We sort returned goods and spare parts on our customers' premises, and we build our own stations for it.
We need a two-armed torso robot on a fixed stand, with gripping hands and a turning camera head, to pick mixed parts off a table and drop them in bins at its sides.

1. Volume: 10 robots a year. Aim for a build cost of about €80,000 each, any tooling included.
2. Each arm carries 5 kg, with the load's centre up to 700 mm from the shoulder.
3. Parts are mixed: boxes, tubes, housings and soft bags. There is no time to change tools between them.
4. Each arm makes six picks a minute, over two shifts a day.
5. The table top is 900 mm above the floor. The robot must see and reach the strip from 400 to 600 mm in front of its centre.
6. Our floors have four M20 anchors on a 420 mm square. Arms apart, the robot stays within 600 mm square, 1800 mm high and 100 kg, the limit of our hoist.
7. The station gives 48 V DC, 2 kW, and Ethernet from the picking computer.
8. The stop button and fence switch must bring about a category 1 stop to IEC 60204-1. Raised arms stay up without power, and a trapped person can be freed afterwards.
9. Goods have straps and loose film: nothing on the arms may catch them, and no grease may reach them. Indoors, 10 to 35 °C.
10. Our technicians change a finger or a joint motor on site with hand tools.
11. The maker is a machine builder with turning, welding, sheet metal, milling, grinding and printing. Its usual suppliers do castings, mouldings, extrusions, gears, rubber, surface treatment and circuit boards.

The designer's answer:

**What 5 kg at 700 mm asks of the joints**

The worst case is a straight, level arm. The load gives 5 × 9.81 × 0.7 = 34 N m at the shoulder. I estimate 10.4 kg of arm beyond the lift axis, which adds about 36 N m, so the shoulder must hold 70 N m. The elbow sees the load at 402 mm and needs about 31 N m. The upper arm's twist, with the elbow bent square, needs about 35. Wrist pitch needs about 16, and wrist yaw about 10.

**Arms of our own**

Two bought arms of this class weigh about 20 kg each. With a 52 kg steel stand and 10 kg of torso and head they reach 102 kg, over the hoist's limit. Most also have six axes and carry the hand's leads outside. My own arm comes to about 13 kg. It gets seven axes, so that the elbow can move aside while the hand stays on a part.

Motors in the chest with belts down the arm would lighten it, but would take belts through several turning joints. I put each drive in a drum on its own axis.

**Four sizes of one drive**

Complete hollow actuators at perhaps €3,500 would take €52,500 of the €80,000 for the fifteen arm and neck joints. I therefore buy gear sets, frameless motors, bearings and brakes, and make the housings. All drives share one construction and a ratio of 100 to 1. At 50 to 1 the shoulder motor would need twice its 1.05 N m.

| Joints | Gear size | Rated / peak, N m |
|---|---|---|
| Shoulder swing and lift | 25 | 67 / 110 |
| Arm twist, elbow | 20 | 34 / 57 |
| Wrist pitch, yaw | 17 | 17 / 34 |
| Wrist roll, neck | 14 | 7 / 19 |

One size smaller fails at each step: size 20 peaks at 57 N m against the shoulder's 70, and size 17 peaks at 34 against the twist's 35. Size 14 is rated at 7 against the wrist's 16.

At full stretch the shoulder has 110 − 70 = 40 N m left for acceleration. With about 5 kg m² of arm, load and geared rotor that is 8 rad/s², or about a second for a quarter turn.

**Forks round the drums**

The lift drive is 85 mm in diameter and 88 long, and lies between fork arms 88.5 apart. One fork arm is screwed to the drive's crossed roller bearing. The other runs on a thin ball bearing. Two precise bores in separate pieces would fight each other, so the idler bearing's seat is bored 0.2 mm over size and the bearing is bonded where it finds its centre. Elbow and wrist work the same way.

The forearm is a fork at both ends. It is split lengthwise into two halves, so that it can close round both drums and its lead room can be milled from the joint.

The shoulder fork and cone, the cheeks, palms and digits are 7075. The fork takes the highest torque through a driven arm only 6.5 mm thick, and the digits have 1.5 mm under their actuators. The other links are 6061.

**A hand for boxes and bags**

A parallel jaw would need about 70 N for 5 kg, at 0.7 friction and double safety. That is easy to buy, but it holds tubes and soft bags badly without a change of jaws. I choose two fingers and a thumb that swivels through 180 degrees. Each digit has two pivots, driven by bought servos of 2 N m, 4 at peak.

A straight digit is 137 mm from root to tip, so it presses 4 / 0.137 = 29 N at peak and 15 N continuously. Heavy parts must be wrapped against the palm. A pinch is limited by the single thumb: 15 N × 2 faces × 0.7 friction is about 20 N, or 1 kg with double safety.

All six digits are equal. Only the palm, its plate and the thumb carrier are left and right.

**Leads that cannot catch a strap**

Leads outside the arm would catch film and straps. Every joint drive is therefore hollow, with a wire tube of 8 or 6.5 mm bore that turns with the output. A thin fixed liner keeps the leads off it. Power and bus go from board to board; the hand's supply and the camera leads pass beside them. Over the fork arms they lie in grooves under printed caps.

A lip seal closes each output. In the drives with brakes, a second seal keeps the gear's grease off the linings.

**Chest, column and eyes**

An arm held out sideways puts about 90 N m on its shoulder plate. The chest frame and two tie bars join the plates 120 mm apart in height, so each level takes 90 / 0.12 = 750 N. Below is a truss of laser-cut aluminium, which holds most of the electronics.

The column is steel tube, 177.8 × 4.76 mm, between welded plates. The 500 mm base takes the 420 mm anchor square with 40 mm to its edges. Shoulders at 1250 mm put the table 350 mm below them.

The head tips 12 degrees down, and the stereo and depth cameras another 25 on bent brackets. With a 70 degree field, the stereo pair looks from 2 to 72 degrees below level. Its near edge meets the table about 310 mm in front of the robot's centre.

**Made ten at a time**

Casting patterns don't pay for twenty arms a year, so links are milled and turned from stock. Nineteen different covers and small shells are printed. At €3,000 a mould they would add €5,700 to each robot in the first year. The same arm is built twice instead of mirrored.

**Stopping with the arms up**

On a stop, the safety relay has the controller slow the arms. Half a second later it opens two contactors in series, and spring brakes close on the first six joints of each arm. The shoulder's brake holds 1.5 N m × 100 = 150 N m, before losses, against 70. A button on the back feeds only the boards' logic and the brakes, so that one joint at a time can be freed.

**Order of building and service**

Outputs go in first, then the motor cartridges, and both are clamped into their link by one circle of long screws. Each arm is built on the bench, hand and covers included, with the leads drawn in before each joint is closed, and slid into its shoulder fork. The shoulder caps, the head and the chest covers follow.

A finger link comes off with eight M2 screws. A motor changes as one cartridge, but the long screws have their heads on the output side, so the next link must come off first.

**Against the brief**

1. Cost: not costed. Prices for all bought and made pieces have to be added up against the €80,000 before release. Component drives, one repeated arm, equal digits and printed covers serve it.
2. 5 kg at 700 mm: met by the arm's joints for picking moves, each within its peak; the grip is to be tested. A lasting hold is too much for two of the motors, with 70 N m on a 67 N m shoulder and 35 on a 34 N m twist. In any wait over two seconds the controller therefore closes the brakes, which hold 150 N m at the shoulder and 0.8 × 100 = 80 at the twist. The straight arm reaches 794 mm to the fingertip.
3. Mixed parts: missed for boxes over 1 kg that a hand can't wrap, else to be tested. 5 kg needs a wrapped grip; a fingertip pinch is good for about 1 kg. May both arms draw such boxes nearer and lift them between their open hands? The arm has 298 + 168 + 67 = 533 mm to its wrist yaw and about 275 mm to go down, so hands turned square to a box's sides reach only about 450 mm in front of the robot's centre. Such a lift takes both arms for one pick, and whether the pair can carry a box to the side bins has to be worked out.
4. Six picks a minute, two shifts: to be tested, with motor heat as the doubt. Each joint's effective torque over a 10 s pick must first be worked out against its rating, and the gears' life with it.
5. Table strip: reach met with the fingertips, though at 600 mm the hand comes in at a slant: the middle of the far edge is √(210² + 600² + 350²) = 726 mm from the shoulder, and they reach 794. A 5 kg part in the middle of the far edge, with its centre 60 mm above the table, lies right at the 700 mm limit and is to be tested. The view is met on paper; the edges of the face's openings are to be tested. Where do the side bins stand? Reach to them depends on it.
6. Size: met, with about 1610 mm height, a 500 mm base and the rear cable 252 mm from the centre. The mass is estimated at 90 kg and is to be weighed. The anchors fit.
7. Supply: 48 V and Ethernet met. The branches' ratings add up to 48 A, so the controller slows the arms before the total passes the breaker's 40 A, or 1.9 kW; to be tested.
8. Stop: partly missed, else to be tested. Category 1 is missed at full speed: a straight arm moving down at 240 degrees a second takes 4.2 / 8 = 0.52 s to slow, and the contactors open after 0.5. The controller must cap such moves below 4 rad/s, or the relay's delay must grow. Raised arms are held without power. The button alone would be dead once the station's 48 V has gone, so a battery module comes with the robot and stands beside the supply. Controller, boards, one brake and the head take about 87 W through the converter, so its 100 Wh last about an hour. A relay opens both stop channels when the supply fails, so that the battery never drives the arms on. The controller opens a brake for 50 ms at a time. A helper must hold the arm meanwhile, or it sinks onto the person it traps: 70 N m on 5 kg m² is 14 rad/s², or about 12 mm at the load while the brake is open. Closed, it has 150 − 70 = 80 N m left to stop the arm, which takes about 11 mm more, so each pulse lowers the load by about 23 mm. The brake's own closing time adds to that and is to be tested. This hazard stays open: whether a shorter pulse still frees the brake has to be worked out before release. Wrist roll, neck and digits have no brakes, so a gripped part may drop. The digits need servos that hold without power and that the button can free; whether they fit has to be worked out.
9. Snags: partly missed. The thumb's lead hangs in a small loop under the palm, and the head's cable hangs behind the neck. The thumb's lead must be coiled in a closed cup round the swivel, as in the knuckles; room for it has to be worked out. The cable turns with the head and is not on the arms, so it can stay. Seals and temperature are to be tested.
10. Service: to be tested. A whole finger comes off with hand tools: its four screws lie under the hand back, and its plug under the palm plate. Only the plug of a single link lies under glued rubber: the root link's under an insert, the tip's under its pad and sensor. To change a joint motor, the leads must be drawn out, and potted again with silicone afterwards. A bonded code disc and a pressed bearing would still keep the cartridge on the wire tube. A clamp with a screw doesn't fit: the head of an M1.6 is 3 mm across, and between disc and drive board there are 2.1 mm. So the bearing slides on the tube, the disc's hub stands on it, and one bowed circlip clamps both. With the circlip and the disc off, the bearing leaves with the cartridge. The disc goes back at any angle, so the joint's zero is then set anew in the controller.

The model that follows doesn't have two of these changes yet: the digits' holding servos and the thumb's coiled lead. Both hold up its release, as do the cost sum and the brake's pulse; the controller's settings must be in before delivery.

design.py (build123d, millimetres) builds the pieces and their assembly, and ends with product, the parts list, where each made piece names the folder of its shop programs. Its other words: bodies: what moves as one, the first standing still; joins: how the copies of a body hold; joints: a tree, each at 0 in the pose drawn; couples: gears, screws, belts and cables; cables: drawn only; order: each copy with the way it comes from, and how far; show: about six seconds of the product at work; stands: false if it is held, hung or bolted down; mounted: what a wall, door or bench holds; yearly: how many are made in a year; spec: the ratings, loads, sizes and flows of such a product; drives: what moves each axis; tools: tool points with their payload; tolerances: datums, sizes and fits that matter, by piece. Part 1 of 5:

FILE: design.py
"""Dual-arm torso picking robot: two seven-axis arms, two three-digit grippers and a turning head on a column."""

import math
from collections import defaultdict
from dataclasses import dataclass
from functools import cache

from build123d import *


# Screws: steel 12.9 (countersunk 10.9), all set with medium thread lock
PITCH = {2: 0.4, 2.5: 0.45, 3: 0.5, 4: 0.7, 5: 0.8, 6: 1, 8: 1.25}
CLEAR = {2: 2.4, 2.5: 2.9, 3: 3.4, 4: 4.5, 5: 5.5, 6: 6.6, 8: 9}
HEAD = {2: 3.8, 2.5: 4.5, 3: 5.5, 4: 7, 5: 8.5, 6: 10, 8: 13}
COUNTERBORE = {2: 4.3, 2.5: 5, 3: 6, 4: 8, 5: 9.5, 6: 11, 8: 15}
SUNK_HEAD = 2.24  # of the thread's diameter
LEAD_IN = 0.4
SLIP = 0.02  # off the diameter of a spigot in a drive
CLOSE = 0.005  # off one that centres a gear or a rotor, H6 on h6
CENTRED = 0.025  # the zone that the axis of such a seat or spigot lies in
IDLER_PLAY = 0.2  # on the seat of an idler bearing, which finds its own centre and is bonded there
SPIGOT_PLAY = 0.1  # off one between two links, which its screws draw tight
PRESS = 0.006  # on the diameter of a ground journal, k5
DOWEL_TIGHT, DOWEL_FREE = -0.02, 0.03  # reamed under size where a dowel is pressed in, over size where it slides
DOWEL_CLOCK = 0.1  # drilled over size where a dowel only clocks what a bore centres
GRIND = 0.1  # left on each side of a face that is ground
WIRE_HOLE, LINED_HOLE, EYE_HOLE, COVER_HOLE, PALM_HOLE, LEAD_HOLE = 7, 8.5, 14, 12, 9, 5.8  # each passes the plugs of its leads
SLEEVES = {"Harness sleeve": (WIRE_HOLE, LINED_HOLE, 6.5), "Eye sleeve": (EYE_HOLE - 2, EYE_HOLE, 5), "Cover sleeve": (COVER_HOLE - 2, COVER_HOLE, 3),
           "Palm sleeve": (PALM_HOLE - 2, PALM_HOLE, 5), "Lead sleeve": (1.2, LEAD_HOLE, 3.5)}  # bore, outside, length
FERRITE = dict(d=15, length=28, bore=4, at=(57, 32, 1309))  # on the lead that hangs behind the neck
COUPLER_L, COUPLER_W, COUPLER_H = 14, 11, 6  # parts the hand's leads in the upper arm and in the forearm

# Stand and truss
BASE, BASE_T, ANCHORS, ANCHOR_HOLE = 500, 15.88, 420, 22
COLUMN_D, COLUMN_WALL, FLANGE_T = 177.8, 4.76, 15.88
SLEEVE_T, SLEEVE_LENGTH = 1, 400
FOOT_TOP, FOOT_T, FOOT_W, FOOT_D, FOOT_PCD, FOOT_BORE = 960, 12.7, 188, 180, 120, 40
TRUSS_W, TRUSS_T, TRUSS_TOP = 176, 4.76, 1190
TRUSS_D = 150
TRUSS_LIP = 1202  # top of the front plate, behind the chest cover
STITCH_FIRST, STITCH_PITCH, STITCHES = 976, 23, 9
TRAY_TOP, TRAY_T = 1066, 6.35
DECK_Z, DECK_T = 1181, 12.7
TIE_Y, TIE_Z, TIE_W = 50, 1301, 16
COLUMN_TOP = FOOT_TOP - FOOT_T

# Chest and neck
SHOULDER_X, SHOULDER_Z, SHOULDER_TILT = 210, 1250, 4
CHEST_X, PLATE_T, PLATE_BOTTOM, PLATE_TOP = 103.5, 15, 1171, 1312
PLATE_X = CHEST_X - PLATE_T  # the inner face of a shoulder plate
COVER_RIM, COVER_FRONT, COVER_DEPTH, COVER_WALL = 204, 173, 33, 2.5
COVER_TOP, COVER_CHIN, COVER_BOTTOM, COVER_BLEND = 1315, 1213, 1190, 3
BACK_T, BACK_TOP, FAN_Z = 2.28, 1296, 1245
BRIDGE_W, BRIDGE_TOP, BRIDGE_RELIEF, HUB_D, HUB_BOTTOM = 44, 1355, 2.5, 58, 1327
NECK_Z = BRIDGE_TOP - 1.5
COLLAR_D, COLLAR_H, POST_D = 78, 25, 62
BAND_H, LUG_R, LUG_W, HITCH_Z = 9, 46, 14, 55  # the collar's band and its lug, and the height of the hitch behind the post

# Head, about its centre; the face looks to -y
HEAD_Z, HEAD_PITCH = 1502, 12
RIM_R, RIM_BACK, RING_R, FACE_R, FACE_Y, FACE_T = 111, -62, 93, 77, -105, 3
SHELL_R, SHELL_TAIL_R, SHELL_BACK, SHELL_WALL = 103, 95, 72, 3
HEAD_FLOOR, HEAD_FLOOR_T = -84, 9.53
BAR_Y, BAR_T, BAR_R, SHELL_SCREW_R = -72, 6.35, 96, 84
EYE_X, EYE_Z, EYE_D, WIDE_X, WIDE_D = 36, 36, 20, -16, 24
DEPTH_X, DEPTH_W, DEPTH_H = 38, 38, 12
PANEL_W, PANEL_END = 104, 50

# Arm: each link is built about its own axis and hangs along -z
FORK_REACH = 63  # from the lift axis to the swing flange
CONE_TIP_D, CONE_BASE_D, CONE_PCD = 94, 118, 100
FORK_R, FORK_IN, FORK_OUT, FORK_BASE = 39.5, 44, 50.5, 48
DRUM_R, DRUM_HALF = 46, 35
ARM_OFFSET, ARM_D, ARM_END, TWIST_Z = 25, 94, -172, -234
ARM_SPIGOT, ARM_SPIGOT_L = 87, 12
LID_Y, LID_TOP, LID_BOTTOM = 22, -50, -156
RING_WEB, RING_SKIRT, RING_BORE = 5, 10, 84
UPPER_ARM, ELBOW_OFFSET = 298, 32
ELBOW_R, ELBOW_HALF, ELBOW_IN, ELBOW_OUT, ELBOW_EYE = 39, 33, 40, 47, 42
ELBOW_VENT = 125  # the angle of the hole in the drum's face
FOREARM, WRIST_OFFSET, WRIST_ROOM = 168, 18, 52
WRIST_R, WRIST_IN, WRIST_OUT, WRIST_EYE = 33, 38, 44.5, 30
CROSS, CHEEK_TOP, CHEEK_EYE = 67, -11, 31.5
NOSE, NOSE_D, NOSE_BORE, NOSE_SPIGOT = 46, 64, 57, 10
TEAL_D, TEAL_END, TEAL_NECK, HAND_Z = 59, 65, 54, 82
CAP_T, CAP_SKIRT, CAP_PLAY = 4, 2.4, 0.3
# z, x from and to, y from and to, corner radius
UPPER_ARM_ROWS = [(0, -46, 46, -47, 47, 11), (-8, -45.8, 46.2, -47, 47, 11), (-25, -41, 48.5, -47, 47, 15), (-50, -29, 56, -47, 47, 30), (-80, -23, 65, -47, 47, 42),
                  (-120, -22, 71, -47, 47, 46), (-150, -22, 72, -47, 47, 46.7), (ARM_END, -22, 72, -47, 47, 46.7)]
BELLY = dict(y=72, z=-79, w=34, l=46, t=5, screw=11.5, window=(7, 13))  # the lid under the forearm
FOREARM_ROWS = [(48, -49, 49, -54, 64, 8), (-8, -49, 49, -54, 64, 8), (-36, -47.5, 47.5, -38, 66, 15), (-62, -39, 39, -21, 74, 27), (-84, -35, 35, -17, 75, 33),
                (-100, -38, 38, -19, 73, 31), (-117, -45.5, 45.5, -23, 66, 24), (-140, -47, 47, -26, 62, 10), (-208, -47, 47, -26, 62, 8)]

# Gripper: the palm about the roll flange, fingers on +x; each digit link about its pivot, closing to -x
PALM_TOP, PALM_STEP, PALM_FLOOR, PALM_LEDGE, PALM_END = 16, 0, -5, -11, -24
PALM_W, PALM_CORE, PALM_PLATE_T, HAND_BACK_T = 62, 21, 4, 8
PAD_W, PAD_L, PAD_T, PAD_AT = 34, 86, 2, (-2, -2)
SWIVEL_AT, SWIVEL_BOSS, SWIVEL_EAR, SWIVEL_END = (-14, -40), 14.5, 11.5, -15
SWIVEL_OD, SWIVEL_L, SWIVEL_D, SWIVEL_FLAT = 26, 29, 8, 3.2  # the actuator and its shaft
BUSH_D, BUSH_L, BUSH_RECESS, BUSH_SEAT = 12, 4.5, 2.2, 18 + IDLER_PLAY  # for a bearing 6701
FINGER_Y, KNUCKLE_Z = 15.5, -42
THUMB_AT, THUMB_LEAN = (-45, 23, -37), 25  # from the swivel axis
DIGIT_W, DIGIT_T, BASE_L, ROOT_L, TIP_L, TIP_LINK_L = 30, 20, 42, 66, 71, 25
SERVO_W, EAR_GAP, KNUCKLE_ROOM = 20, 22, 13.5
SERVO_L, SERVO_FLOOR, SERVO_PLAY, SERVO_HUB, PIN_D, PIN_FLAT = 39.5, 1.5, 0.05, 10, 5, 2
FLEX_T, FLEX_TURNS, FLEX_AT, FLEX_HOLE, WEB_T = 0.12, 2, (-4.2, -8.4), 4, 3  # the flat lead, 3 wide, its coil in a knuckle, and its hole into the next link
COIL_FACE, COIL_BOSS, CUP_WALL, CUP_PLAY = 6.5, 11.6, 0.9, 0.3  # the room for that coil beside the actuator's head
PIN_HEAD, PIN_HEAD_T, PIN_PCD = 16, 1.5, 10.5
PIN_PLAY, PIN_HEAD_PLAY = 0.01, 0.03
INSERT_L, INSERT_W, INSERT_T = 33, 24, 1.5
FINGERTIP_ROWS = [(-TIP_LINK_L, -10, 10, -14.5, 14.5, 6), (-36, -10, 9.4, -14.2, 14.2, 8), (-50, -10, 6.5, -13, 13, 7.8), (-62, -10, 2, -10.5, 10.5, 5.7),
                  (-68, -9.4, -1.2, -7.5, 7.5, 3.9), (-TIP_L, -7.5, -4, -3.5, 3.5, 1.6)]

RANGE = {"swing": (-180, 180), "lift": (-10, 180), "twist": (-180, 180), "elbow": (-10, 150), "pitch": (-92, 92), "yaw": (-92, 92), "roll": (-180, 180),
         "neck": (-180, 180), "root": (-100, 90), "middle": (-90, 90), "swivel": (0, 180)}
POSE = {"right": dict(swing=-60, lift=35, twist=28, elbow=102, pitch=8, yaw=-12, roll=13, finger=(-64, 24), thumb=(-61, 38)),
        "left": dict(swing=-55, lift=24, twist=12, elbow=113, pitch=25, yaw=6, roll=-5, finger=(-71, 38), thumb=(-100, 51))}
ARMS, HEAD_YAW = {"left": 1, "right": -1}, -26
PAYLOAD = 5


@dataclass(frozen=True)
class Drive:
    """One size of joint drive, along z from its output face to its rear cover"""
    size: int  # of the strain wave gear
    ratio: int
    od: float
    stack: tuple  # the long screws: circle, count, thread, length
    dowel: tuple  # through the stack: diameter, length
    output: tuple  # circle, count, thread, depth
    flex: tuple  # flexspline screws: circle, count, thread, length
    boss: float  # the flexspline's
    race: float  # outside of the bearing's inner ring
    bearing: float
    cup: float
    spline: float
    brake_d: float
    core: float  # length of the stator's laminations
    turns: float  # height of its end windings
    gap_d: float
    rotor_bore: float
    shaft: float
    tube: float
    board_d: float
    lid: float  # thickness of the rear cover
    motor_nm: float
    gear_nm: tuple  # the gear's highest mean torque, and its repeated peak
    brake_nm: float
    rated: float
    peak: float
    speed: float

    teeth_d = property(lambda s: s.size * 2.54)
    stator_d = property(lambda s: s.od - 10)
    shaft_od = property(lambda s: {20: 27, 15: 21}[s.shaft])  # its bearings, 6704 and 6702
    tube_od = property(lambda s: {10: 15, 8: 12}[s.tube])  # its bearing, 6700 and MR128
    tube_w = property(lambda s: {10: 4, 8: 3.5}[s.tube])
    tube_bore = property(lambda s: {10: 8, 8: 6.5}[s.tube])
    rear_screw = property(lambda s: 2.5 if s.brake_d else 2)
    head_z = property(lambda s: {25: 6.5, 20: 5.5, 17: 6.5, 14: 4.5}[s.size])
    clamp_z = property(lambda s: s.bearing + (2.5 if s.brake_d else 2))
    clamp_top = property(lambda s: s.clamp_z + (2 if s.brake_d else 1.5))
    spline_z = property(lambda s: s.bearing + s.cup)
    motor_z = property(lambda s: s.spline_z + s.spline)
    wave_z = property(lambda s: s.spline_z + 0.5)
    floor_z = property(lambda s: s.motor_z + (7.5 if s.brake_d else 3))
    front_z = property(lambda s: s.motor_z + (4 if s.brake_d else 1.5))
    core_z = property(lambda s: s.floor_z + (BRAKE_T if s.brake_d else 0) + 0.5 + s.turns)
    winding_top = property(lambda s: s.core_z + s.core + s.turns)
    shield_z = property(lambda s: s.winding_top + (0.5 if s.brake_d else 1.5))
    shield_top = property(lambda s: s.shield_z + (3 if s.brake_d else 2.5))
    rear_z = property(lambda s: s.shield_top - 5.2)
    ring_z = property(lambda s: s.shield_top + 0.3)
    board_z = property(lambda s: s.ring_z + 4.4)
    board_top = property(lambda s: s.board_z + BOARD_T)
    lid_z = property(lambda s: s.board_top + HEADROOM)
    top = property(lambda s: s.lid_z + s.lid)
    rim_d = property(lambda s: s.od - 13.5 if s.brake_d else s.od)


PROUD, PILOT = 2, 1.5  # the inner ring stands out, and centres the next link over this depth
BRAKE_T, BOARD_T, NOTCH_W, SOCKET_ROOM, IDLER_D, STUB_D = 10, 1.6, 11, 29, 30, 40
IDLER_SEAT, STUB_SEAT = 37 + IDLER_PLAY, 50 + IDLER_PLAY  # for bearings 6706 and 6708
SEAL_W, SEAL_SEAT = 3, 3.3  # of the rotor's lip seal; its seat ends so far behind the gear
WASHER_FREE, WASHER_T, WASHER_WAVES = 1.1, 0.25, {27: 4, 21: 3}  # the rotor's wave washer: free height, strip, and waves by its bearing
KEY_D, KEY_L, KEY_IN = 3, 8, 3.5  # the dowel that gives a link its zero on the output ring, and how far it enters the ring
MAGNET_D, MAGNET_RIM, MAGNET_H, CODE_DISC_D = 30, 22, 2.9, 21
TUBE_FLOAT, DISC_GAP, DISC_T = 0.8, 0.6, 0.5  # under the wire tube's bearing in the rotor, between the rotor's end and the code disc, and the disc itself
HEADROOM, LEAD_HEIGHT, LINER_WALL = 5.2, 2.9, 0.2  # over a drive board: the room, and the middle of the leads
PLUG_LOW, PLUG_ROOF, PLUG_TOP, POST_H, POST_STUD = 1.8, 4, 4.9, 3, 6  # the chain plug's shell over the board, and the two posts that it is screwed to
PLUG_REACH, CLAMP_L, CLAMP_W = 12.5, 5, 4  # the shell from the board's rim inward, and its slot for the two leads that pass the board
PIN_SIZES, SOCKET_INSET, SOCKET_H = dict(plus=1.5, minus=2, phase=1.2), 3.4, 3.4
SOCKET_ARCS, PHASE_PITCH = dict(near=(8.4, -8.6), far=(12.3, -12.7)), 3.4  # along a drive board's rim, from the notch
SIZE_25 = Drive(25, 100, 85, (75, 12, 4, 35), (3, 24), (50, 12, 5, 11), (30, 12, 4, 10), 40, 60, 13, 10, 7, 60, 13, 4.5, 54, 32, 20, 10, 56, 3, 1.05, (75, 110), 1.5, 67, 110, 240)
SIZE_20 = Drive(20, 100, 70, (62, 12, 3, 30), (2.5, 20), (38, 8, 4, 10.5), (24, 12, 3, 10), 32, 48, 12, 8.5, 6, 50, 10, 4, 43, 28, 20, 10, 56, 1.5, 0.5, (34, 57), 0.8, 34, 57, 300)
SIZE_17 = Drive(17, 100, 60, (54, 8, 3, 25), (2.5, 20), (32, 8, 3, 7), (20, 10, 3, 10), 27, 41, 11, 7.5, 5, 44, 10, 3.5, 35, 22, 15, 8, 46, 1.5, 0.31, (27, 37), 0.4, 17, 34, 360)
SIZE_14 = Drive(14, 100, 50, (45, 6, 2.5, 20), (2.5, 16), (26, 6, 3, 6.5), (17, 8, 2.5, 8), 23, 33, 8.5, 6.5, 4.5, 0, 8, 2.5, 27, 17, 15, 8, 46, 0, 0.1, (7.7, 19), 0, 7, 19, 360)
SIZES = (SIZE_25, SIZE_20, SIZE_17, SIZE_14)

CUT = Mode.SUBTRACT
UP = (Align.CENTER, Align.CENTER, Align.MIN)
DOWN = (Align.CENTER, Align.CENTER, Align.MAX)
X, Y, Z = Vector(1, 0, 0), Vector(0, 1, 0), Vector(0, 0, 1)
FRONT = Plane((0, 0, 0), x_dir=X, z_dir=-Y)  # sketches in x and z
SIDE = Plane.YZ  # sketches in y and z


def spot(at, out, x=None):
    """A place on a face: its z points out of the material."""
    out = Vector(out).normalized()
    return Plane(at, x_dir=x or (Y if abs(out.X) > 0.9 else X - out * out.X), z_dir=out).location


def circle_of(pcd, count, z, way=1, start=None):
    """Places on a bolt circle, heads towards way x z; the first lies half a pitch off the x axis."""
    first = 180 / count if start is None else start
    return [spot((*polar(pcd / 2, first + k * 360 / count), z), Z * way) for k in range(count)]


def round_about(d, count, z, start=0):
    """Places round a cylinder, heads outward."""
    return [spot((*polar(d / 2, a), z), (*polar(1, a), 0), Z) for a in (start + k * 360 / count for k in range(count))]


def on(frame, places):
    return [frame * p for p in places]


def deeper(places, depth):
    return [p * Pos(0, 0, -depth) for p in places]


def outline(plane, *corners):
    """A polygon; a third number rounds that corner, or chamfers it if negative."""
    with BuildSketch(plane) as sketch:
        Polygon(*[c[:2] for c in corners], align=None)
        for u, v, size in (c for c in corners if len(c) > 2):
            corner = sketch.vertices().sort_by_distance((u, v, 0))[0]
            fillet(corner, size) if size > 0 else chamfer(corner, -size)
    return sketch.sketch


def section(*corners):
    """Half the section of a turned piece, as (diameter, z) or (diameter, z, chamfer); a negative chamfer is a radius."""
    return outline(FRONT, *[(d / 2, z, *(-c for c in chamfered)) for d, z, *chamfered in corners])


def belt(plane, *wheels):
    """The outline of a belt laid anticlockwise round wheels (u, v, r); r is negative in a hollow corner and 0 at a sharp one."""
    runs = [math.degrees(math.atan2(b[1] - a[1], b[0] - a[0]) + math.asin((a[2] - b[2]) / math.dist(a[:2], b[:2]))) - 90 for a, b in zip(wheels, wheels[1:] + wheels[:1])]
    at = lambda k, angle: Vector(*wheels[k][:2]) + Vector(*polar(wheels[k][2], angle))
    with BuildSketch(plane) as sketch:
        with BuildLine():
            for k, (_, _, r) in enumerate(wheels):
                before, after = runs[k - 1], runs[k]
                if r:
                    turn = (after - before) % 360 - (360 if r < 0 else 0)
                    ThreePointArc(at(k, before), at(k, before + turn / 2), at(k, after))
                Line(at(k, after), at((k + 1) % len(wheels), after))
        make_face()
    return sketch.sketch


def pad(plane, u0, u1, v0, v1, r=0):
    with BuildSketch(plane) as sketch:
        with Locations(((u0 + u1) / 2, (v0 + v1) / 2)):
            RectangleRounded(u1 - u0, v1 - v0, r) if r else Rectangle(u1 - u0, v1 - v0)
    return sketch.sketch


def level(z):
    return Plane.XY.offset(z)


def across(y):
    """The plane of x and z at y; it extrudes towards -y."""
    return FRONT.offset(-y)


def flowing(rows, grow=0, count=18):
    """Rounded sections at even steps, on curves through the rows that never overshoot them."""
    steps = [math.dist(a[:5], b[:5]) for a, b in zip(rows, rows[1:])]
    rates = [[(v - u) / h for u, v in zip(a, b)] for a, b, h in zip(rows, rows[1:], steps)]
    slopes = [rates[0], *([2 * p * q / (p + q) if p * q > 0 else 0 for p, q in zip(a, b)] for a, b in zip(rates, rates[1:])), rates[-1]]
    sections = []
    for i in range(count):
        s, k = i * sum(steps) / (count - 1), 0
        while k < len(steps) - 1 and s > steps[k]:
            s, k = s - steps[k], k + 1
        t, h = s / steps[k], steps[k]
        z, x0, x1, y0, y1, r = [(1 + 2 * t) * (1 - t) ** 2 * a + t * (1 - t) ** 2 * h * p + t * t * (3 - 2 * t) * b + t * t * (t - 1) * h * q for a, b, p, q in zip(rows[k], rows[k + 1], slopes[k], slopes[k + 1])]
        sections.append(pad(level(z), x0 - grow, x1 + grow, y0 - grow, y1 + grow, min(r, (x1 - x0) / 2 - 0.15, (y1 - y0) / 2 - 0.15) + grow))
    return sections


@cache
def bit(*steps):
    """The room that a drilled hole takes, as (diameter, depth) from its mouth down."""
    points = [(0, 0, -steps[0][1]), *((d / 2, 0, -depth) for d, depth in steps), (0, 0, -steps[-1][1])]
    return Solid.revolve(Face(Wire.make_polygon([p for p, q in zip(points, points[1:] + points[:1]) if p != q])), 360, Axis.Z)


def plain(d, depth):
    return bit((d, 0), (d, depth))


def tapped(d, depth):
    """A blind thread, and the core hole under it."""
    core, bottom = d - PITCH[d], depth + 2 * PITCH[d]
    return bit((d, 0), (d, depth), (core, depth), (core, bottom), (0, bottom + 0.3 * core))


def bored(d, depth, above):
    """For a cap screw: the place is under its head."""
    return bit((COUNTERBORE[d], -above), (COUNTERBORE[d], 0), (CLEAR[d], 0), (CLEAR[d], depth))


def sunk(d, depth, above=0):
    """For a countersunk screw: the place is the top of its head."""
    top = SUNK_HEAD * d
    return bit((top + 2 * above, -above), (CLEAR[d], (top - CLEAR[d]) / 2), (CLEAR[d], depth))


def holes(tool, places):
    with Locations(*places):
        add(tool, mode=CUT)


# Where each drive lies in the link that holds it; its x points to the notch for its leads
SWING = spot((-FORK_REACH, 0, 0), -X, Y)
LIFT = spot((0, -FORK_IN, 0), Y, -Z)
TWIST = spot((ARM_OFFSET, 0, TWIST_Z), Z, Y)
ELBOW = spot((-ELBOW_IN, 0, 0), X, Y + Z)
PITCH_AT = spot((-WRIST_IN, 0, 0), X, Vector(0, -0.8, -0.6))
YAW = spot((0, -WRIST_IN, 0), Y, -Z)
ROLL = spot((0, 0, -HAND_Z), Z, Y)
WRIST = Pos(0, WRIST_OFFSET, -FOREARM)
ELBOW_TOP = UPPER_ARM + TWIST_Z - RING_WEB - RING_SKIRT  # face of the elbow link under the blue ring


def stack_screws(s, z=None, way=-1):
    return circle_of(s.stack[0], s.stack[1], s.head_z if z is None else z, way)


def stack_dowel(s, z, way=-1):
    """Opposite the notch, so that bearing, spline and motor go into the link one way only."""
    return circle_of(s.stack[0], 1, z, way, 180)


def dowel_reach(s):
    """How far that dowel enters the output bearing at one end, and the motor housing at the other."""
    return (s.dowel[1] - s.motor_z + s.bearing) / 2


def output_key(s):
    """On the output face, looking at the drive; between two screws, or inside their circle where the heads leave no room."""
    return [Pos(14 if s is SIZE_25 else s.output[0] / 2, 0, 0)]


def output_screws(s, z):
    return circle_of(s.output[0], s.output[1], z, -1)


def flex_screws(s, z):
    return circle_of(s.flex[0], s.flex[1], z, start=0)


def brake_screws(s, z):
    return circle_of(s.brake_d - 5.5, 3, z)


def rear_screws(s, z):
    if s.brake_d:
        return circle_of(s.od - 5, 4, z)
    return [Pos(*polar(s.od / 2 - 2.5, angle), z) for angle in (80, 150, 210, 280)]  # clear of the board's sockets and screws


def shield_screws(s, z):
    """Between those of the rear cover."""
    return circle_of(s.od - 5, 3, z)


def board_screws(s, z):
    return circle_of(s.board_d - 6, 3, z)


def board_posts(s, z):
    return board_screws(s, z)[::2]


def drive_plugs(s, end):
    """Where plus, minus and bus are plugged on a drive board; its near and far sockets are joined, so that either pair can be the feed."""
    r = s.board_d / 2 - SOCKET_INSET
    return [*(polar(r, math.degrees(arc / r)) for arc in SOCKET_ARCS[end]), (s.board_d / 2 - 11.5, 7.2 if end == "near" else -7.2)]


def phase_sockets(s):
    return [(s.board_d / 2 - SOCKET_INSET - 0.3, k * PHASE_PITCH) for k in (-1, 0, 1)]


def brake_plug(s):
    return s.board_d / 2 - 11, 0


def bulkhead_holes(s, frame=Pos()):
    holes(plain(CLEAR[s.stack[2]], s.cup), on(frame, stack_screws(s, s.bearing)))
    holes(plain(s.dowel[0] + DOWEL_TIGHT, s.cup), on(frame, stack_dowel(s, s.bearing)))


def key_hole(s, frame, depth):
    """In the link that a drive turns."""
    holes(plain(KEY_D + DOWEL_TIGHT, depth), on(frame, output_key(s)))


def seat(s, front, rear):
    """The room for a drive in its link, open at z = front and z = rear; the bulkhead between the two bores stays."""
    return section((0, front), (s.od + 2 * LEAD_IN, front), (s.od, front + LEAD_IN), (s.od, s.bearing), (s.teeth_d + 2, s.bearing), (s.teeth_d + 2, s.spline_z),
                   (s.od, s.spline_z), (s.od, rear - LEAD_IN), (s.od + 2 * LEAD_IN, rear), (0, rear))


def cut_seat(s, frame, front, rear):
    add(frame * Solid.revolve(seat(s, front, rear).face(), 360, Axis.Z), mode=CUT)
    bulkhead_holes(s, frame)


# ---- Joint drives: made pieces

def motor_housing(s):
    front, lip, back = s.motor_z, s.motor_z + 0.8, s.shield_z
    if s.brake_d:
        inside = [(s.stator_d, s.core_z), (s.stator_d - 2.4, s.core_z), (s.stator_d - 2.4, s.core_z - s.turns - 0.5), (s.brake_d + 1, s.core_z - s.turns - 0.5), (s.brake_d + 1, s.floor_z), (s.shaft_od, s.floor_z, 0.3)]
        mouth = [(s.shaft_od - 2, front + SEAL_SEAT), (s.shaft_od, front + SEAL_SEAT), (s.shaft_od, lip, 0.3)]  # the seal keeps the gear's grease off the brake
    else:
        inside = [(s.stator_d, s.core_z), (s.stator_d - 2.4, s.core_z), (s.stator_d - 2.4, s.floor_z), (s.shaft_od + 3, s.floor_z), (s.shaft_od + 3, front + 5), (s.shaft_od, front + 5, 0.3)]
        mouth = [(s.shaft_od - 2, lip)]
    with BuildPart() as housing:
        revolve(section((s.teeth_d + 4, front), (s.od - CLOSE, front, LEAD_IN), (s.od - CLOSE, back, 0.3), (s.stator_d, back, LEAD_IN), *inside,
                        (s.shaft_od, s.front_z), (s.shaft_od - 2, s.front_z), *mouth, (s.teeth_d + 4, lip)), Axis.Z)
        holes(tapped(s.stack[2], s.head_z + s.stack[3] - front + 2 * PITCH[s.stack[2]]), stack_screws(s, front))
        holes(plain(s.dowel[0] + DOWEL_CLOCK, dowel_reach(s) + 0.5), stack_dowel(s, front))
        holes(tapped(s.rear_screw, 5.5), rear_screws(s, back))
        extrude(pad(level(back), s.stator_d / 2 - 3, s.od, -NOTCH_W / 2, NOTCH_W / 2), -s.turns, mode=CUT)  # notch for the leads
        if s.brake_d:
            holes(plain(2, 5.5), brake_screws(s, s.floor_z))
            holes(tapped(s.rear_screw, 6), shield_screws(s, back))
            holes(plain(2.4, back - s.floor_z - 3.5), [Pos(s.od / 2 - 2.5, 0, back)])  # way for the brake's leads
            holes(plain(3.2, (s.od - s.brake_d) / 2 + 1), [spot((s.od / 2, 0, s.floor_z + 3.5), X)])
    return housing.part


def rotor_shaft(s, stock=0):
    """stock is what the lathe leaves on the journals for grinding."""
    shoulder, collar, end = s.shaft + 2, s.core_z + s.core, s.ring_z + 1.2
    journal, nose, seat_z = s.shaft + PRESS + 2 * stock, s.shaft - 1, tube_seat(s) - TUBE_FLOAT
    middle = [(shoulder - 0.03, s.core_z), (s.rotor_bore - 0.03, s.core_z, 0.3)] if s.brake_d else []
    with BuildPart() as shaft:
        revolve(section((s.tube + 2.5, s.wave_z), (nose - CLOSE, s.wave_z, 0.3), (nose - CLOSE, s.motor_z), (journal, s.motor_z, 0.2 + stock), (journal, s.front_z + 4), (shoulder - 0.03, s.front_z + 4, 0.2),
                        *middle, (s.rotor_bore - 0.03, collar), (s.rotor_bore + 2, collar), (s.rotor_bore + 2, collar + 0.8), (shoulder, collar + 0.8), (shoulder, s.rear_z),
                        (journal, s.rear_z), (journal, end, 0.3 + stock), (s.tube_od, end, 0.2), (s.tube_od, seat_z), (s.tube + 2.5, seat_z)), Axis.Z)
        extrude(pad(level(s.spline_z), nose / 2 - 0.6, s.od, -s.od, s.od), s.spline, mode=CUT)  # flat for the wave generator
        if s.brake_d:
            extrude(pad(level(s.front_z + 4), shoulder / 2 - 0.8, s.od, -s.od, s.od), BRAKE_T, mode=CUT)  # flat for the brake disc
    return shaft.part


def tube_seat(s):
    return s.ring_z + 0.2 - s.tube_w


def clip_z(s):
    """On the code disc, where one circlip clamps it and the bearing to the wire tube."""
    return s.ring_z + 1.2 + DISC_GAP + DISC_T


def wire_tube(s, stock=0):
    body, journal, groove, end = s.tube + 1 - SLIP, s.tube - CLOSE + 2 * stock, clip_z(s) - 0.2, clip_z(s) + 1.3
    with BuildPart() as tube:
        revolve(section((s.tube_bore, s.bearing - 3), (body, s.bearing - 3, 0.3), (body, s.clamp_z), (s.boss, s.clamp_z, 0.2), (s.boss, s.clamp_top, 0.2), (body, s.clamp_top), (body, tube_seat(s)),
                        (journal, tube_seat(s)), (journal, groove), (s.tube - 0.4, groove), (s.tube - 0.4, groove + 0.85), (journal, groove + 0.85), (journal, end, 0.2 + stock), (s.tube_bore, end)), Axis.Z)
        holes(plain(CLEAR[s.flex[2]], 2), flex_screws(s, s.clamp_top))
    return tube.part


def end_shield(s):
    """Its pilot is a lip that reaches down round the end windings.
    Hard anodising insulates the seat of the drive board; the fits, the threads and the faces of the flange stay bare."""
    recess, top, web, lip = s.board_d - 12, s.board_z, s.winding_top + 0.5, s.stator_d - 2.4
    rim = [(s.od - 0.4, s.shield_top, 0.2), (s.rim_d - SLIP, s.shield_top), (s.rim_d - SLIP, top, 0.3)] if s.brake_d else [(s.od - 0.4, top, 0.3)]
    with BuildPart() as shield:
        revolve(section((s.shaft_od, s.rear_z, 0.3), (s.shaft_od + 3, s.rear_z), (s.shaft_od + 3, web), (lip, web), (lip, s.rear_z), (s.stator_d - CLOSE, s.rear_z, 0.3), (s.stator_d - CLOSE, s.shield_z), (s.od - 0.4, s.shield_z, 0.2), *rim,
                        (recess, top, 0.2), (recess, s.shield_top), (s.shaft_od - 3, s.shield_top), (s.shaft_od - 3, s.rear_z + 4.5), (s.shaft_od, s.rear_z + 4.5)), Axis.Z)
        extrude(pad(level(top), 0, s.od, -SOCKET_ROOM / 2, SOCKET_ROOM / 2), s.shield_top - top, mode=CUT)  # room for the board's sockets
        extrude(pad(level(top), recess / 2 - 0.5, s.od, -NOTCH_W / 2, NOTCH_W / 2, 3.5), -10, mode=CUT)  # the stator's terminal block stands in it
        holes(tapped(2, 5.2), board_screws(s, top))
        if s.brake_d:
            holes(plain(CLEAR[s.rear_screw], 3), rear_screws(s, s.shield_top) + shield_screws(s, s.shield_top))
        else:
            holes(sunk(2, 8, 0.3), rear_screws(s, top - 0.3))
    return shield.part


def idler_z(s):
    """Where the fork's idler bearing begins."""
    return 2 * (ELBOW_IN if s is SIZE_20 else WRIST_IN) + 1


def rear_cover(s):
    flange, wall = s.shield_top + 3, s.rim_d + 3
    if s is SIZE_25:
        end = [(COVER_HOLE, s.top, 0.3)]
    else:
        end = [(IDLER_D + 2, s.top), (IDLER_D + 2, idler_z(s)), (IDLER_D - SLIP, idler_z(s)), (IDLER_D - SLIP, idler_z(s) + 4, 0.3), (IDLER_D - 6, idler_z(s) + 4, 0.3)]
    with BuildPart() as cover:
        revolve(section((s.rim_d, s.shield_top, 0.3), (s.od - 0.4, s.shield_top, 0.2), (s.od - 0.4, flange, 0.2), (wall, flange), (wall, s.top, 0.4), *end, (end[-1][0], s.lid_z), (s.rim_d, s.lid_z)), Axis.Z)
        extrude(pad(level(s.shield_top), s.rim_d / 2 - 2, s.od, -NOTCH_W / 2, NOTCH_W / 2), s.lid_z - s.shield_top, mode=CUT)
        holes(plain(CLEAR[s.rear_screw], 3), rear_screws(s, flange))
        holes(plain(6.6, 3), circle_of(s.od - 3.6, 3, flange))  # round the heads of the end shield's screws
        if s is SIZE_25:
            holes(plain(3, s.lid), stub_screws(s.top))
    return cover.part


def stub_screws(z):
    return circle_of(26, 4, z)


def drive_board(d, hole):
    with BuildPart() as board:
        Cylinder(d / 2, BOARD_T, align=UP)
        Hole(hole / 2)
        holes(plain(2.2, BOARD_T), circle_of(d - 6, 3, BOARD_T))
    return board.part


def make_drive_board_56():
    return drive_board(SIZE_20.board_d, SIZE_20.tube_bore + 1)


def make_drive_board_46():
    return drive_board(SIZE_17.board_d, SIZE_17.tube_bore + 1)


def chain_plug(s):
    """The shell of the four-pole plug that brings 48 V to a board and takes it on. The crimped elbow pins are pushed into it when their leads have passed the wire tube.
    Plus and return differ in size, so that it goes on one way only. Each lead is gripped in a slot, and so are the two that pass the board."""
    r, inner, post = s.board_d / 2 - 0.05, s.board_d / 2 - PLUG_REACH, board_posts(s, 0)[0].position
    half = [(inner, post.Y - 8), (post.X - 3.5, post.Y - 2.7), (post.X - 3.5, r), (r + 1, r)]
    near, far = drive_plugs(s, "near")[:2], drive_plugs(s, "far")[:2]
    with BuildPart() as shell:
        extrude(outline(level(PLUG_LOW), *[(x, -y) for x, y in half], *half[::-1]), PLUG_TOP - PLUG_LOW)
        Cylinder(r, PLUG_TOP, align=UP, mode=Mode.INTERSECT)
        for way, name, a, b in zip((1, -1), ("plus", "minus"), near, far):
            extrude(pad(Plane.XY, 0, r, *sorted((way * (post.Y - 2.7), way * r))), POST_H, mode=CUT)
            extrude(belt(Plane.XY, *[(*p, PIN_SIZES[name] / 2 + 0.75) for p in (a, b)]), PLUG_ROOF, mode=CUT)  # shroud of two sockets
            for x, y in (a, b):
                extrude(pad(Plane.XY, 0, x, y - LEADS[name][0] / 2, y + LEADS[name][0] / 2), PLUG_ROOF, mode=CUT)
        extrude(pad(Plane.XY, 0, r, -CLAMP_W / 2, CLAMP_W / 2), PLUG_ROOF, mode=CUT)
        extrude(pad(Plane.XY, inner + CLAMP_L, r + 1, -NOTCH_W / 2, NOTCH_W / 2), PLUG_TOP, mode=CUT)  # mouth towards the notch
        extrude(pad(Plane.XY, near[0][0], r + 1, near[1][1], near[0][1]), PLUG_TOP, mode=CUT)
        holes(sunk(2, PLUG_TOP), board_posts(s, PLUG_TOP))
    return shell.part


def make_chain_plug_56():
    return chain_plug(SIZE_20)


def make_chain_plug_46():
    return chain_plug(SIZE_17)


def make_motor_housing_25():
    return motor_housing(SIZE_25)


def make_motor_housing_20():
    return motor_housing(SIZE_20)


def make_motor_housing_17():
    return motor_housing(SIZE_17)


def make_motor_housing_14():
    return motor_housing(SIZE_14)


def make_rotor_shaft_25():
    return rotor_shaft(SIZE_25)


def make_rotor_shaft_20():
    return rotor_shaft(SIZE_20)


def make_rotor_shaft_17():
    return rotor_shaft(SIZE_17)


def make_rotor_shaft_14():
    return rotor_shaft(SIZE_14)


def make_wire_tube_25():
    return wire_tube(SIZE_25)


def make_wire_tube_20():
    return wire_tube(SIZE_20)


def make_wire_tube_17():
    return wire_tube(SIZE_17)


def make_wire_tube_14():
    return wire_tube(SIZE_14)


def make_end_shield_25():
    return end_shield(SIZE_25)


def make_end_shield_20():
    return end_shield(SIZE_20)


def make_end_shield_17():
    return end_shield(SIZE_17)


def make_end_shield_14():
    return end_shield(SIZE_14)


def make_rear_cover_25():
    return rear_cover(SIZE_25)


def make_rear_cover_20():
    return rear_cover(SIZE_20)


def make_rear_cover_17():
    return rear_cover(SIZE_17)


# ---- Joint drives: bought pieces

def ring(bore, od, z0, z1, edge=0.0):
    with BuildPart() as piece:
        revolve(section(*[(d, z, *([edge] if edge else [])) for d, z in ((bore, z0), (od, z0), (od, z1), (bore, z1))]), Axis.Z)
    return piece.part


@cache
def make_inner_ring(bore, od, width):
    land, middle = bore + 0.35 * (od - bore), width / 2
    with BuildPart() as piece:
        revolve(section((bore, 0, 0.2), (land, 0, 0.2), (land, middle - 0.6), (land - 0.6, middle), (land, middle + 0.6), (land, width, 0.2), (bore, width, 0.2)), Axis.Z)
    return piece.part


@cache
def make_outer_ring(bore, od, width):
    """With the balls and their seals."""
    inner, lip = bore + 0.35 * (od - bore) + 0.06, od - 0.35 * (od - bore)
    with BuildPart() as piece:
        revolve(section((inner, 0.3), (lip, 0.3), (lip, 0), (od, 0, 0.2), (od, width, 0.2), (lip, width), (lip, width - 0.3), (inner, width - 0.3),
                        (inner, width / 2 + 0.6), (inner - 0.6, width / 2), (inner, width / 2 - 0.6)), Axis.Z)
    return piece.part


@cache
def make_output_inner_ring(s):
    middle, mouth = (s.bearing + PROUD + 2) / 2, s.tube + 6
    with BuildPart() as piece:
        revolve(section((mouth, 0, 0.3), (s.race - SLIP, 0, 0.3), (s.race - SLIP, middle - 1.5), (s.race - 3, middle), (s.race - SLIP, middle + 1.5), (s.race - SLIP, s.bearing, 0.3),
                        (s.tube + 1, s.bearing, 0.3), (s.tube + 1, 4), (mouth, 2.5)), Axis.Z)
        holes(plain(s.output[2], s.output[3]), output_screws(s, 0))
        holes(plain(s.flex[2], flex_depth(s)), flex_screws(s, s.bearing))
        holes(plain(KEY_D + DOWEL_FREE, KEY_IN + 0.1), [at * Rot(180, 0, 0) for at in output_key(s)])
    return piece.part


def flex_depth(s):
    return s.flex[3] - (s.clamp_top - s.bearing) + 1


@cache
def make_output_outer_ring(s):
    """With the crossed rollers."""
    middle, bore, notch = (s.bearing + PROUD + 2) / 2, s.race + 0.06, COUNTERBORE[s.stack[2]] / 2
    with BuildPart() as piece:
        revolve(section((s.race + 3, PROUD), (s.od - CLOSE, PROUD, 0.3), (s.od - CLOSE, s.bearing, 0.3), (bore, s.bearing), (bore, middle + 1.5), (s.race - 2.92, middle), (bore, middle - 1.5), (bore, PROUD + 1.5), (s.race + 3, PROUD + 1.5)), Axis.Z)
        holes(plain(CLEAR[s.stack[2]], s.bearing), stack_screws(s))
        holes(plain(s.dowel[0] + DOWEL_CLOCK, s.bearing), stack_dowel(s, 0))
        with Locations((0, 0, s.head_z)):
            with PolarLocations(s.stack[0] / 2 + 5, s.stack[1], 180 / s.stack[1]):
                add(Solid.extrude(belt(Plane.XY, (-5, 0, notch), (5, 0, notch)).face(), -Z * s.head_z), mode=CUT)
    return piece.part


@cache
def make_lip_seal(s):
    return ring(s.race - SLIP, s.race + 3, PROUD, PROUD + 1.5)


@cache
def make_rotor_seal(shaft, od):
    with BuildPart() as seal:
        revolve(section((shaft + 1, 0), (od + 0.05, 0, 0.2), (od + 0.05, SEAL_W, 0.2), (shaft + 1, SEAL_W), (shaft + PRESS, SEAL_W / 2 + 0.3), (shaft + PRESS, SEAL_W / 2 - 0.3)), Axis.Z)
    return seal.part


@cache
def make_circular_spline(s):
    with BuildPart() as piece:
        add(ring(s.teeth_d + 0.1, s.od - CLOSE, s.spline_z, s.motor_z, 0.3))
        holes(plain(CLEAR[s.stack[2]], s.spline), stack_screws(s, s.spline_z))
        holes(plain(s.dowel[0] + DOWEL_CLOCK, s.spline), stack_dowel(s, s.spline_z))
    return piece.part


@cache
def make_flexspline(s):
    outer, inner, web = s.teeth_d - 0.1, s.teeth_d - 1.7, s.bearing + 0.5
    with BuildPart() as piece:
        revolve(section((s.tube + 1, s.bearing), (s.boss, s.bearing), (s.boss, web), (outer, web, 1.2), (outer, s.motor_z), (inner, s.motor_z), (inner, web + 0.6, 0.9), (s.boss, web + 0.6), (s.boss, s.clamp_z), (s.tube + 1, s.clamp_z, 0.3)), Axis.Z)
        holes(plain(CLEAR[s.flex[2]], 3), flex_screws(s, s.clamp_z))
    return piece.part


def flatted(d, flat, z):
    """A round bore with a flat at x = flat."""
    with BuildSketch(level(z)) as sketch:
        Circle(d / 2)
        with Locations((flat + d / 2, 0)):
            Rectangle(d, d, mode=CUT)
    return sketch.sketch


@cache
def make_wave_generator(s):
    z0, z1, outer = s.wave_z, s.motor_z - 0.2, s.teeth_d - 1.8
    with BuildPart() as piece:
        revolve(section((0, z0), (outer, z0, 0.4), (outer, z1, 0.4), (outer - 3, z1), (outer - 3, z1 - 1), (outer - 9, z1 - 1), (outer - 9, z1), (0, z1)), Axis.Z)
        extrude(flatted(s.shaft - 1, s.shaft / 2 - 1.08, z0), s.spline, mode=CUT)
    return piece.part


@cache
def make_o_ring(s):
    with BuildPart() as piece:
        with Locations((0, 0, s.motor_z + 0.4)):
            Torus(s.teeth_d / 2 + 1.5, 0.5)
    return piece.part


@cache
def make_stator(s):
    """Its phases end in three pins on a block that is potted with the windings; the board is pushed down on them."""
    z0, z1, outer, inner = s.core_z, s.core_z + s.core, s.stator_d - 3.6, s.gap_d + 2
    x0, x1, half, foot, face = s.board_d / 2 - 6.2, max(s.board_d / 2 - 1.7, outer / 2 - 1), NOTCH_W / 2 - 0.1, s.winding_top - 0.7, s.shield_top
    with BuildPart() as piece:
        revolve(section((s.gap_d, z0), (inner, z0), (inner, z0 - s.turns, 0.8), (outer, z0 - s.turns, 0.8), (outer, z0), (s.stator_d - 0.05, z0, 0.2), (s.stator_d - 0.05, z1), (outer, z1),
                        (outer, z1 + s.turns, 0.8), (inner, z1 + s.turns, 0.8), (inner, z1), (s.gap_d, z1)), Axis.Z)
        with Locations((0, 0, z0)):
            with PolarLocations(s.gap_d / 2, 18):
                Box(1.6, 1, s.core, align=UP, mode=CUT)  # slot mouths
        extrude(outline(level(foot), (x0, -half, 3.4), (x1, -half), (x1, half), (x0, half, 3.4)), face - foot)
        with Locations(*[(*p, face) for p in phase_sockets(s)]):
            add(make_dowel(PIN_SIZES["phase"], s.board_z - SOCKET_H - 0.1 - face))
    return piece.part


@cache
def make_rotor(s):
    with BuildPart() as piece:
        add(ring(s.rotor_bore, s.gap_d - 1.2, s.core_z, s.core_z + s.core, 0.2))
    return piece.part


@cache
def make_brake(s):
    """Coil body, armature and end plate, with the disc's slot between them."""
    z, bore, slot = s.floor_z, s.shaft + 6, s.brake_d - 10
    with BuildPart() as piece:
        revolve(section((s.shaft_od + 1, z), (s.brake_d, z, 0.3), (s.brake_d, z + BRAKE_T, 0.3), (bore, z + BRAKE_T), (bore, z + 8.7), (slot, z + 8.7), (slot, z + 7.3), (bore, z + 7.3), (bore, z + 0.5), (s.shaft_od + 1, z + 0.5)), Axis.Z)
        holes(sunk(2, BRAKE_T), brake_screws(s, z + BRAKE_T))
    return piece.part


@cache
def make_brake_disc(s):
    z, hub, rim = s.floor_z, s.shaft + 5, s.brake_d - 11
    with BuildPart() as piece:
        revolve(section((0, z + 4), (hub, z + 4), (hub, z + 7.4), (rim, z + 7.4), (rim, z + 8.6), (hub, z + 8.6), (hub, z + BRAKE_T), (0, z + BRAKE_T)), Axis.Z)
        extrude(flatted(s.shaft + 2, s.shaft / 2 + 0.22, z), BRAKE_T, mode=CUT)
    return piece.part


@cache
def make_wave_washer(od):
    """The end shield presses it from its free height to 0.5."""
    return ring(od - 2.4, od - 0.4, 0, 0.7)


@cache
def make_circlip(shaft):
    with BuildPart() as piece:
        add(ring(shaft - 0.4, shaft + 1.6, 0, 0.6))
        with Locations((shaft / 2, 0, 0)):
            Box(4, 2.5, 2, mode=CUT)
    return piece.part


@cache
def make_motor_encoder_ring(shaft):
    """One pair of poles across it; its rim stands up round the code disc, to 0.6 under its chip."""
    with BuildPart() as magnet:
        revolve(section((shaft + SLIP, 0), (MAGNET_D, 0), (MAGNET_D, MAGNET_H), (MAGNET_RIM, MAGNET_H), (MAGNET_RIM, 1.2), (shaft + SLIP, 1.2)), Axis.Z)
    return magnet.part


@cache
def make_output_encoder_ring(tube):
    """A reflective code disc on a hub, which stands on the wire tube's bearing. It is read by light, so that the two encoders don't disturb each other."""
    with BuildPart() as disc:
        revolve(section((tube + SLIP, -1 - DISC_GAP), (tube + 1.3, -1 - DISC_GAP), (tube + 1.3, 0), (CODE_DISC_D, 0), (CODE_DISC_D, DISC_T), (tube + SLIP, DISC_T)), Axis.Z)
    return disc.part


@cache
def make_tube_liner(s):
    """Its flare lies over the edge of the board's hole and is bonded there; the wire tube turns round it, and never touches the leads."""
    od, flare, front, top = s.tube_bore - 0.1, s.tube_bore + 2.6, s.bearing - 4, s.board_top
    with BuildPart() as liner:
        revolve(section((od - 2 * LINER_WALL, front), (od, front), (od, top, -0.5), (flare, top), (flare, top + LINER_WALL), (od - 2 * LINER_WALL, top + LINER_WALL, -0.5 - LINER_WALL)), Axis.Z)
    return liner.part


@cache
def make_board_post():
    with BuildPart() as post:
        with BuildSketch():
            RegularPolygon(2, 6, major_radius=False)
        extrude(amount=POST_H)
        Cylinder(1, POST_STUD, align=DOWN)
        holes(plain(2, POST_H - 0.3), [Pos(0, 0, POST_H)])
    return post.part


def make_ferrite_sleeve():
    d, length, bore = (FERRITE[size] for size in ("d", "length", "bore"))
    with BuildPart() as sleeve:
        revolve(section((bore, 0), (d, 0, 1), (d, length, 1), (bore, length)), Axis.Z)
    return sleeve.part


@cache
def make_lead_coupler():
    with BuildPart() as coupler:
        extrude(pad(Plane.XY, -COUPLER_L / 2, COUPLER_L / 2, -COUPLER_W / 2, COUPLER_W / 2, 1), COUPLER_H)
    return coupler.part


@cache
def make_sleeve(name):
    """Lines a hole for leads, from its mouth down."""
    bore, od, length = SLEEVES[name]
    return ring(bore, od, -length, 0)


# ---- Standard fasteners

@cache
def make_cap_screw(d, length):
    with BuildPart() as screw:
        revolve(section((0, -length), (d, -length, 0.12 * d), (d, 0), (HEAD[d], 0), (HEAD[d], d, 0.08 * d), (0, d)), Axis.Z)
        with BuildSketch(level(d)):
            RegularPolygon(0.46 * d, 6)
        extrude(amount=-0.55 * d, mode=CUT)
    return screw.part


@cache
def make_sunk_screw(d, length):
    with BuildPart() as screw:
        revolve(section((0, -length), (d, -length, 0.12 * d), (d, -(SUNK_HEAD - 1) * d / 2), (SUNK_HEAD * d, 0), (0, 0)), Axis.Z)
        with BuildSketch():
            RegularPolygon(0.37 * d, 6)
        extrude(amount=-0.4 * d, mode=CUT)
    return screw.part


@cache
def make_dowel(d, length):
    with BuildPart() as pin:
        revolve(section((0, 0), (d, 0, 0.1 * d), (d, length, 0.1 * d), (0, length)), Axis.Z)
    return pin.part


# ---- Arm: one arm is built twice

SHOULDER = Pos(SHOULDER_X, 0, SHOULDER_Z) * Rot(0, -SHOULDER_TILT, 0)
CONE_L = (SHOULDER_X - CHEST_X) / math.cos(math.radians(SHOULDER_TILT)) - FORK_REACH
CONE_Z = SHOULDER_Z - (SHOULDER_X - CHEST_X) * math.tan(math.radians(SHOULDER_TILT))
CONE_FACE = spot((CHEST_X, 0, CONE_Z), -X, Y)  # on the shoulder plate
CONE_SEAT = (SHOULDER * SWING).inverse() * CONE_FACE  # the same on the cone
CONE_SLOT = dict(cutter=20, depth=3.5, z=23, width=12, count=12)
DRUM_SLOT = dict(cutter=12, depth=4, y=21, width=3, angles=range(15, 180, 30))


def cone_screws(z):
    return circle_of(CONE_PCD, 12, z)


def cone_dowels(z):
    return circle_of(CONE_PCD, 2, z, start=0)

def cone_d(z):
    return CONE_TIP_D + (CONE_BASE_D - CONE_TIP_D) * (z - PROUD - 0.5) / (CONE_L - PROUD - 0.5)


def cone_slot_r():
    return cone_d(CONE_SLOT["z"] + CONE_SLOT["width"]) / 2 - CONE_SLOT["depth"] - 2 + CONE_SLOT["cutter"] / 2


def shoulder_cone_section():
    s, tip, end = SIZE_25, PROUD + 0.5, CONE_L + 5
    return section((s.od, tip, LEAD_IN), (CONE_TIP_D, tip), (cone_d(end), end), (s.od, end), (s.od, s.spline_z), (s.teeth_d + 2, s.spline_z), (s.teeth_d + 2, s.bearing), (s.od, s.bearing))


def make_shoulder_cone():
    s = SIZE_25
    with BuildPart() as cone:
        revolve(shoulder_cone_section(), Axis.Z)
        split(bisect_by=Plane(CONE_SEAT), keep=Keep.BOTTOM)
        bulkhead_holes(s)
        holes(tapped(5, 8.5), on(CONE_SEAT, cone_screws(0)))
        holes(plain(4 + DOWEL_TIGHT, 5), on(CONE_SEAT, cone_dowels(0)))
        with Locations((0, 0, CONE_SLOT["z"])):
            with PolarLocations(cone_slot_r(), CONE_SLOT["count"]):
                Cylinder(CONE_SLOT["cutter"] / 2, CONE_SLOT["width"], align=UP, mode=CUT)
    return cone.part


def shoulder_cap_screws(way, y):
    return [spot((u, way * y, v), Y * way) for u in (-24, 24) for v in (-24, 24)]


FORK_WIRES = (-42, 0)  # x and z of the hole through the driven arm
FORK_MOUTH = spot((FORK_WIRES[0], -FORK_OUT, FORK_WIRES[1]), -Y)
FORK_SLOT = dict(cutter=25, width=10, line=((9.5 - FORK_BASE, 0), (9.5 - FORK_BASE, -31)))
FORK_CHANNEL = dict(cutter=25, width=12, line=((8, 9.3 - FORK_IN), (FORK_R + 10, 9.3 - FORK_IN)))  # the leads lie side by side in it while the arm slides into the fork
GROOVE_R = 5  # half the width of the leads' groove in a cap
AXLE_ROOM = 1.5  # in the cap over the lift axle and its bearing


def lift_screws():
    """Ten of the output's twelve: the channel for the leads takes the place of two."""
    return [at for at in on(LIFT, output_screws(SIZE_25, FORK_IN - FORK_OUT)) if at.position.X < 0 or abs(at.position.Z) > FORK_CHANNEL["width"]]


def make_shoulder_fork():
    s, back, idler = SIZE_25, -FORK_REACH - PILOT, FORK_IN + 0.5
    with BuildPart() as fork:
        extrude(belt(FRONT, (0, 0, FORK_R), (-36, FORK_R, -8), (-FORK_BASE + 2, 48, 0), (back, 48, 0), (back, -48, 0), (-FORK_BASE + 2, -48, 0), (-36, -FORK_R, -8)), FORK_OUT, both=True)
        revolve(outline(Plane.XY, (back, 0), (back, CONE_TIP_D / 2), (-FORK_BASE - 4, CONE_TIP_D / 2, 8), (-FORK_BASE + 16, 66), (60, 66), (60, 0)), Axis.X, mode=Mode.INTERSECT)
        extrude(pad(Plane((-FORK_BASE, 0, 14), x_dir=Y, z_dir=(-11, 0, 36)), -DRUM_HALF - 4, DRUM_HALF + 4, -20, 0, 7), 45, mode=CUT)  # room for the raised arm
        extrude(pad(Plane.XY, -FORK_BASE, 60, -FORK_IN, idler, 5), 60, both=True, mode=CUT)
        holes(bit((s.race + 2 * LEAD_IN, 0), (s.race, LEAD_IN), (s.race, PILOT), (EYE_HOLE, PILOT), (EYE_HOLE, 20)), [spot((back, 0, 0), -X)])
        holes(bored(5, 8, 10), on(SWING, output_screws(s, -7)))
        holes(sunk(5, 7), lift_screws())
        holes(bit((20, 0), (20, 1.5), (16, 1.5), (16, 7)), [spot((0, -FORK_OUT, 0), -Y)])
        holes(bit((STUB_SEAT + 2 * LEAD_IN, 0), (STUB_SEAT, LEAD_IN), (STUB_SEAT, 7)), [spot((0, FORK_OUT, 0), Y)])
        for slot in (FORK_SLOT, FORK_CHANNEL):  # ways for the leads
            extrude(belt(level(0), *[(*p, slot["cutter"] / 2) for p in slot["line"]]), slot["width"] / 2, both=True, mode=CUT)
        key_hole(s, SWING, KEY_L - KEY_IN + 0.5)
        holes(plain(KEY_D + DOWEL_FREE, 7), on(LIFT, output_key(s)))
        holes(plain(LINED_HOLE, 7), [FORK_MOUTH])
        holes(plain(3, 7), shoulder_cap_screws(1, FORK_OUT) + shoulder_cap_screws(-1, FORK_OUT))
    return fork.part


def make_centring_bush():
    """Centres the lift drive in the fork, and is the grommet of its leads"""
    with BuildPart() as bush:
        revolve(section((13, 0, 0.6), (19.8, 0, 0.2), (19.8, 1.5), (16 - SLIP, 1.5), (16 - SLIP, 8.8, 0.3), (13, 8.8)), Axis.Z)
    return bush.part


def make_stub_axle():
    s = SIZE_25
    with BuildPart() as stub:
        revolve(section((8, s.top - 2), (COVER_HOLE - SLIP, s.top - 2, 0.3), (COVER_HOLE - SLIP, s.top), (STUB_D + 2, s.top), (STUB_D + 2, s.top + 0.5), (STUB_D - SLIP, s.top + 0.5), (STUB_D - SLIP, s.top + 6.5, 0.3), (8, s.top + 6.5)), Axis.Z)
        holes(bored(3, 3, 4), stub_screws(s.top + 3))
    return stub.part


def cover_plate(edge, inside, skirt, face, screws, groove, depth=2.6):
    """A cap over a fork arm, built upward from the arm's face at z = 0: its outline, the arm's outline, how far its skirt reaches down."""
    with BuildPart() as cap:
        extrude(edge, CAP_T)
        fillet(cap.edges().group_by(Axis.Z)[-1], face)
        extrude(edge, -skirt)
        extrude(inside, -skirt, mode=CUT)
        extrude(groove, depth, mode=CUT)
        holes(sunk(3, CAP_T, 1), [Pos(u, v, CAP_T - 0.6) for u, v in screws])
    return cap.part


def shoulder_cap(*room):
    edge, r, inner = -FORK_BASE, FORK_R + CAP_PLAY + CAP_SKIRT, FORK_R + CAP_PLAY
    inside = belt(Plane.XY, (0, 0, inner), (-33, inner, 0), (-33, r + 1, 0), (edge - 5, r + 1, 0), (edge - 5, -r - 1, 0), (-33, -r - 1, 0), (-33, -inner, 0))
    return cover_plate(belt(Plane.XY, (0, 0, r), (edge + 5, r - 5, 5), (edge + 5, 5 - r, 5)), inside, 4, 3.8,
                       [(p.position.X, p.position.Z) for p in shoulder_cap_screws(1, 0)], *room)


def make_shoulder_cap():
    return shoulder_cap(belt(Plane.XY, (0, 0, 9), (FORK_WIRES[0] + 0.5, 0, GROOVE_R)))


def make_idler_shoulder_cap():
    with BuildSketch() as recess:
        Circle(STUB_SEAT / 2 + 1)
    return shoulder_cap(recess.sketch, AXLE_ROOM)


@cache
def upper_arm_skin(grow=0):
    with BuildPart() as skin:
        loft(flowing(UPPER_ARM_ROWS, grow))
        for way in (1, -1):  # flats under the fork's arms
            extrude(outline(SIDE, (way * (DRUM_HALF + grow), 60), (way * (DRUM_HALF + grow), -54 + grow / 2, 14), (way * (55 + grow), -79 + grow / 2), (way * 70, -79), (way * 70, 60)), 90, both=True, mode=CUT)
    return skin.part


LID_SCREWS = [(-13, -74), (57, -94), (-10.5, -138), (60.5, -138)]
LID_SCREW_Y = LID_Y + 4.6
ARM_FLOOR = -38  # of the room under the cover
ARM_COUPLER = spot((21, ARM_FLOOR, -100), Y, -Z)


def twist_screws(inward=0):
    return round_about(ARM_D - 0.6 - 2 * inward, 8, ARM_END + ARM_SPIGOT_L / 2 - TWIST_Z, 22.5)
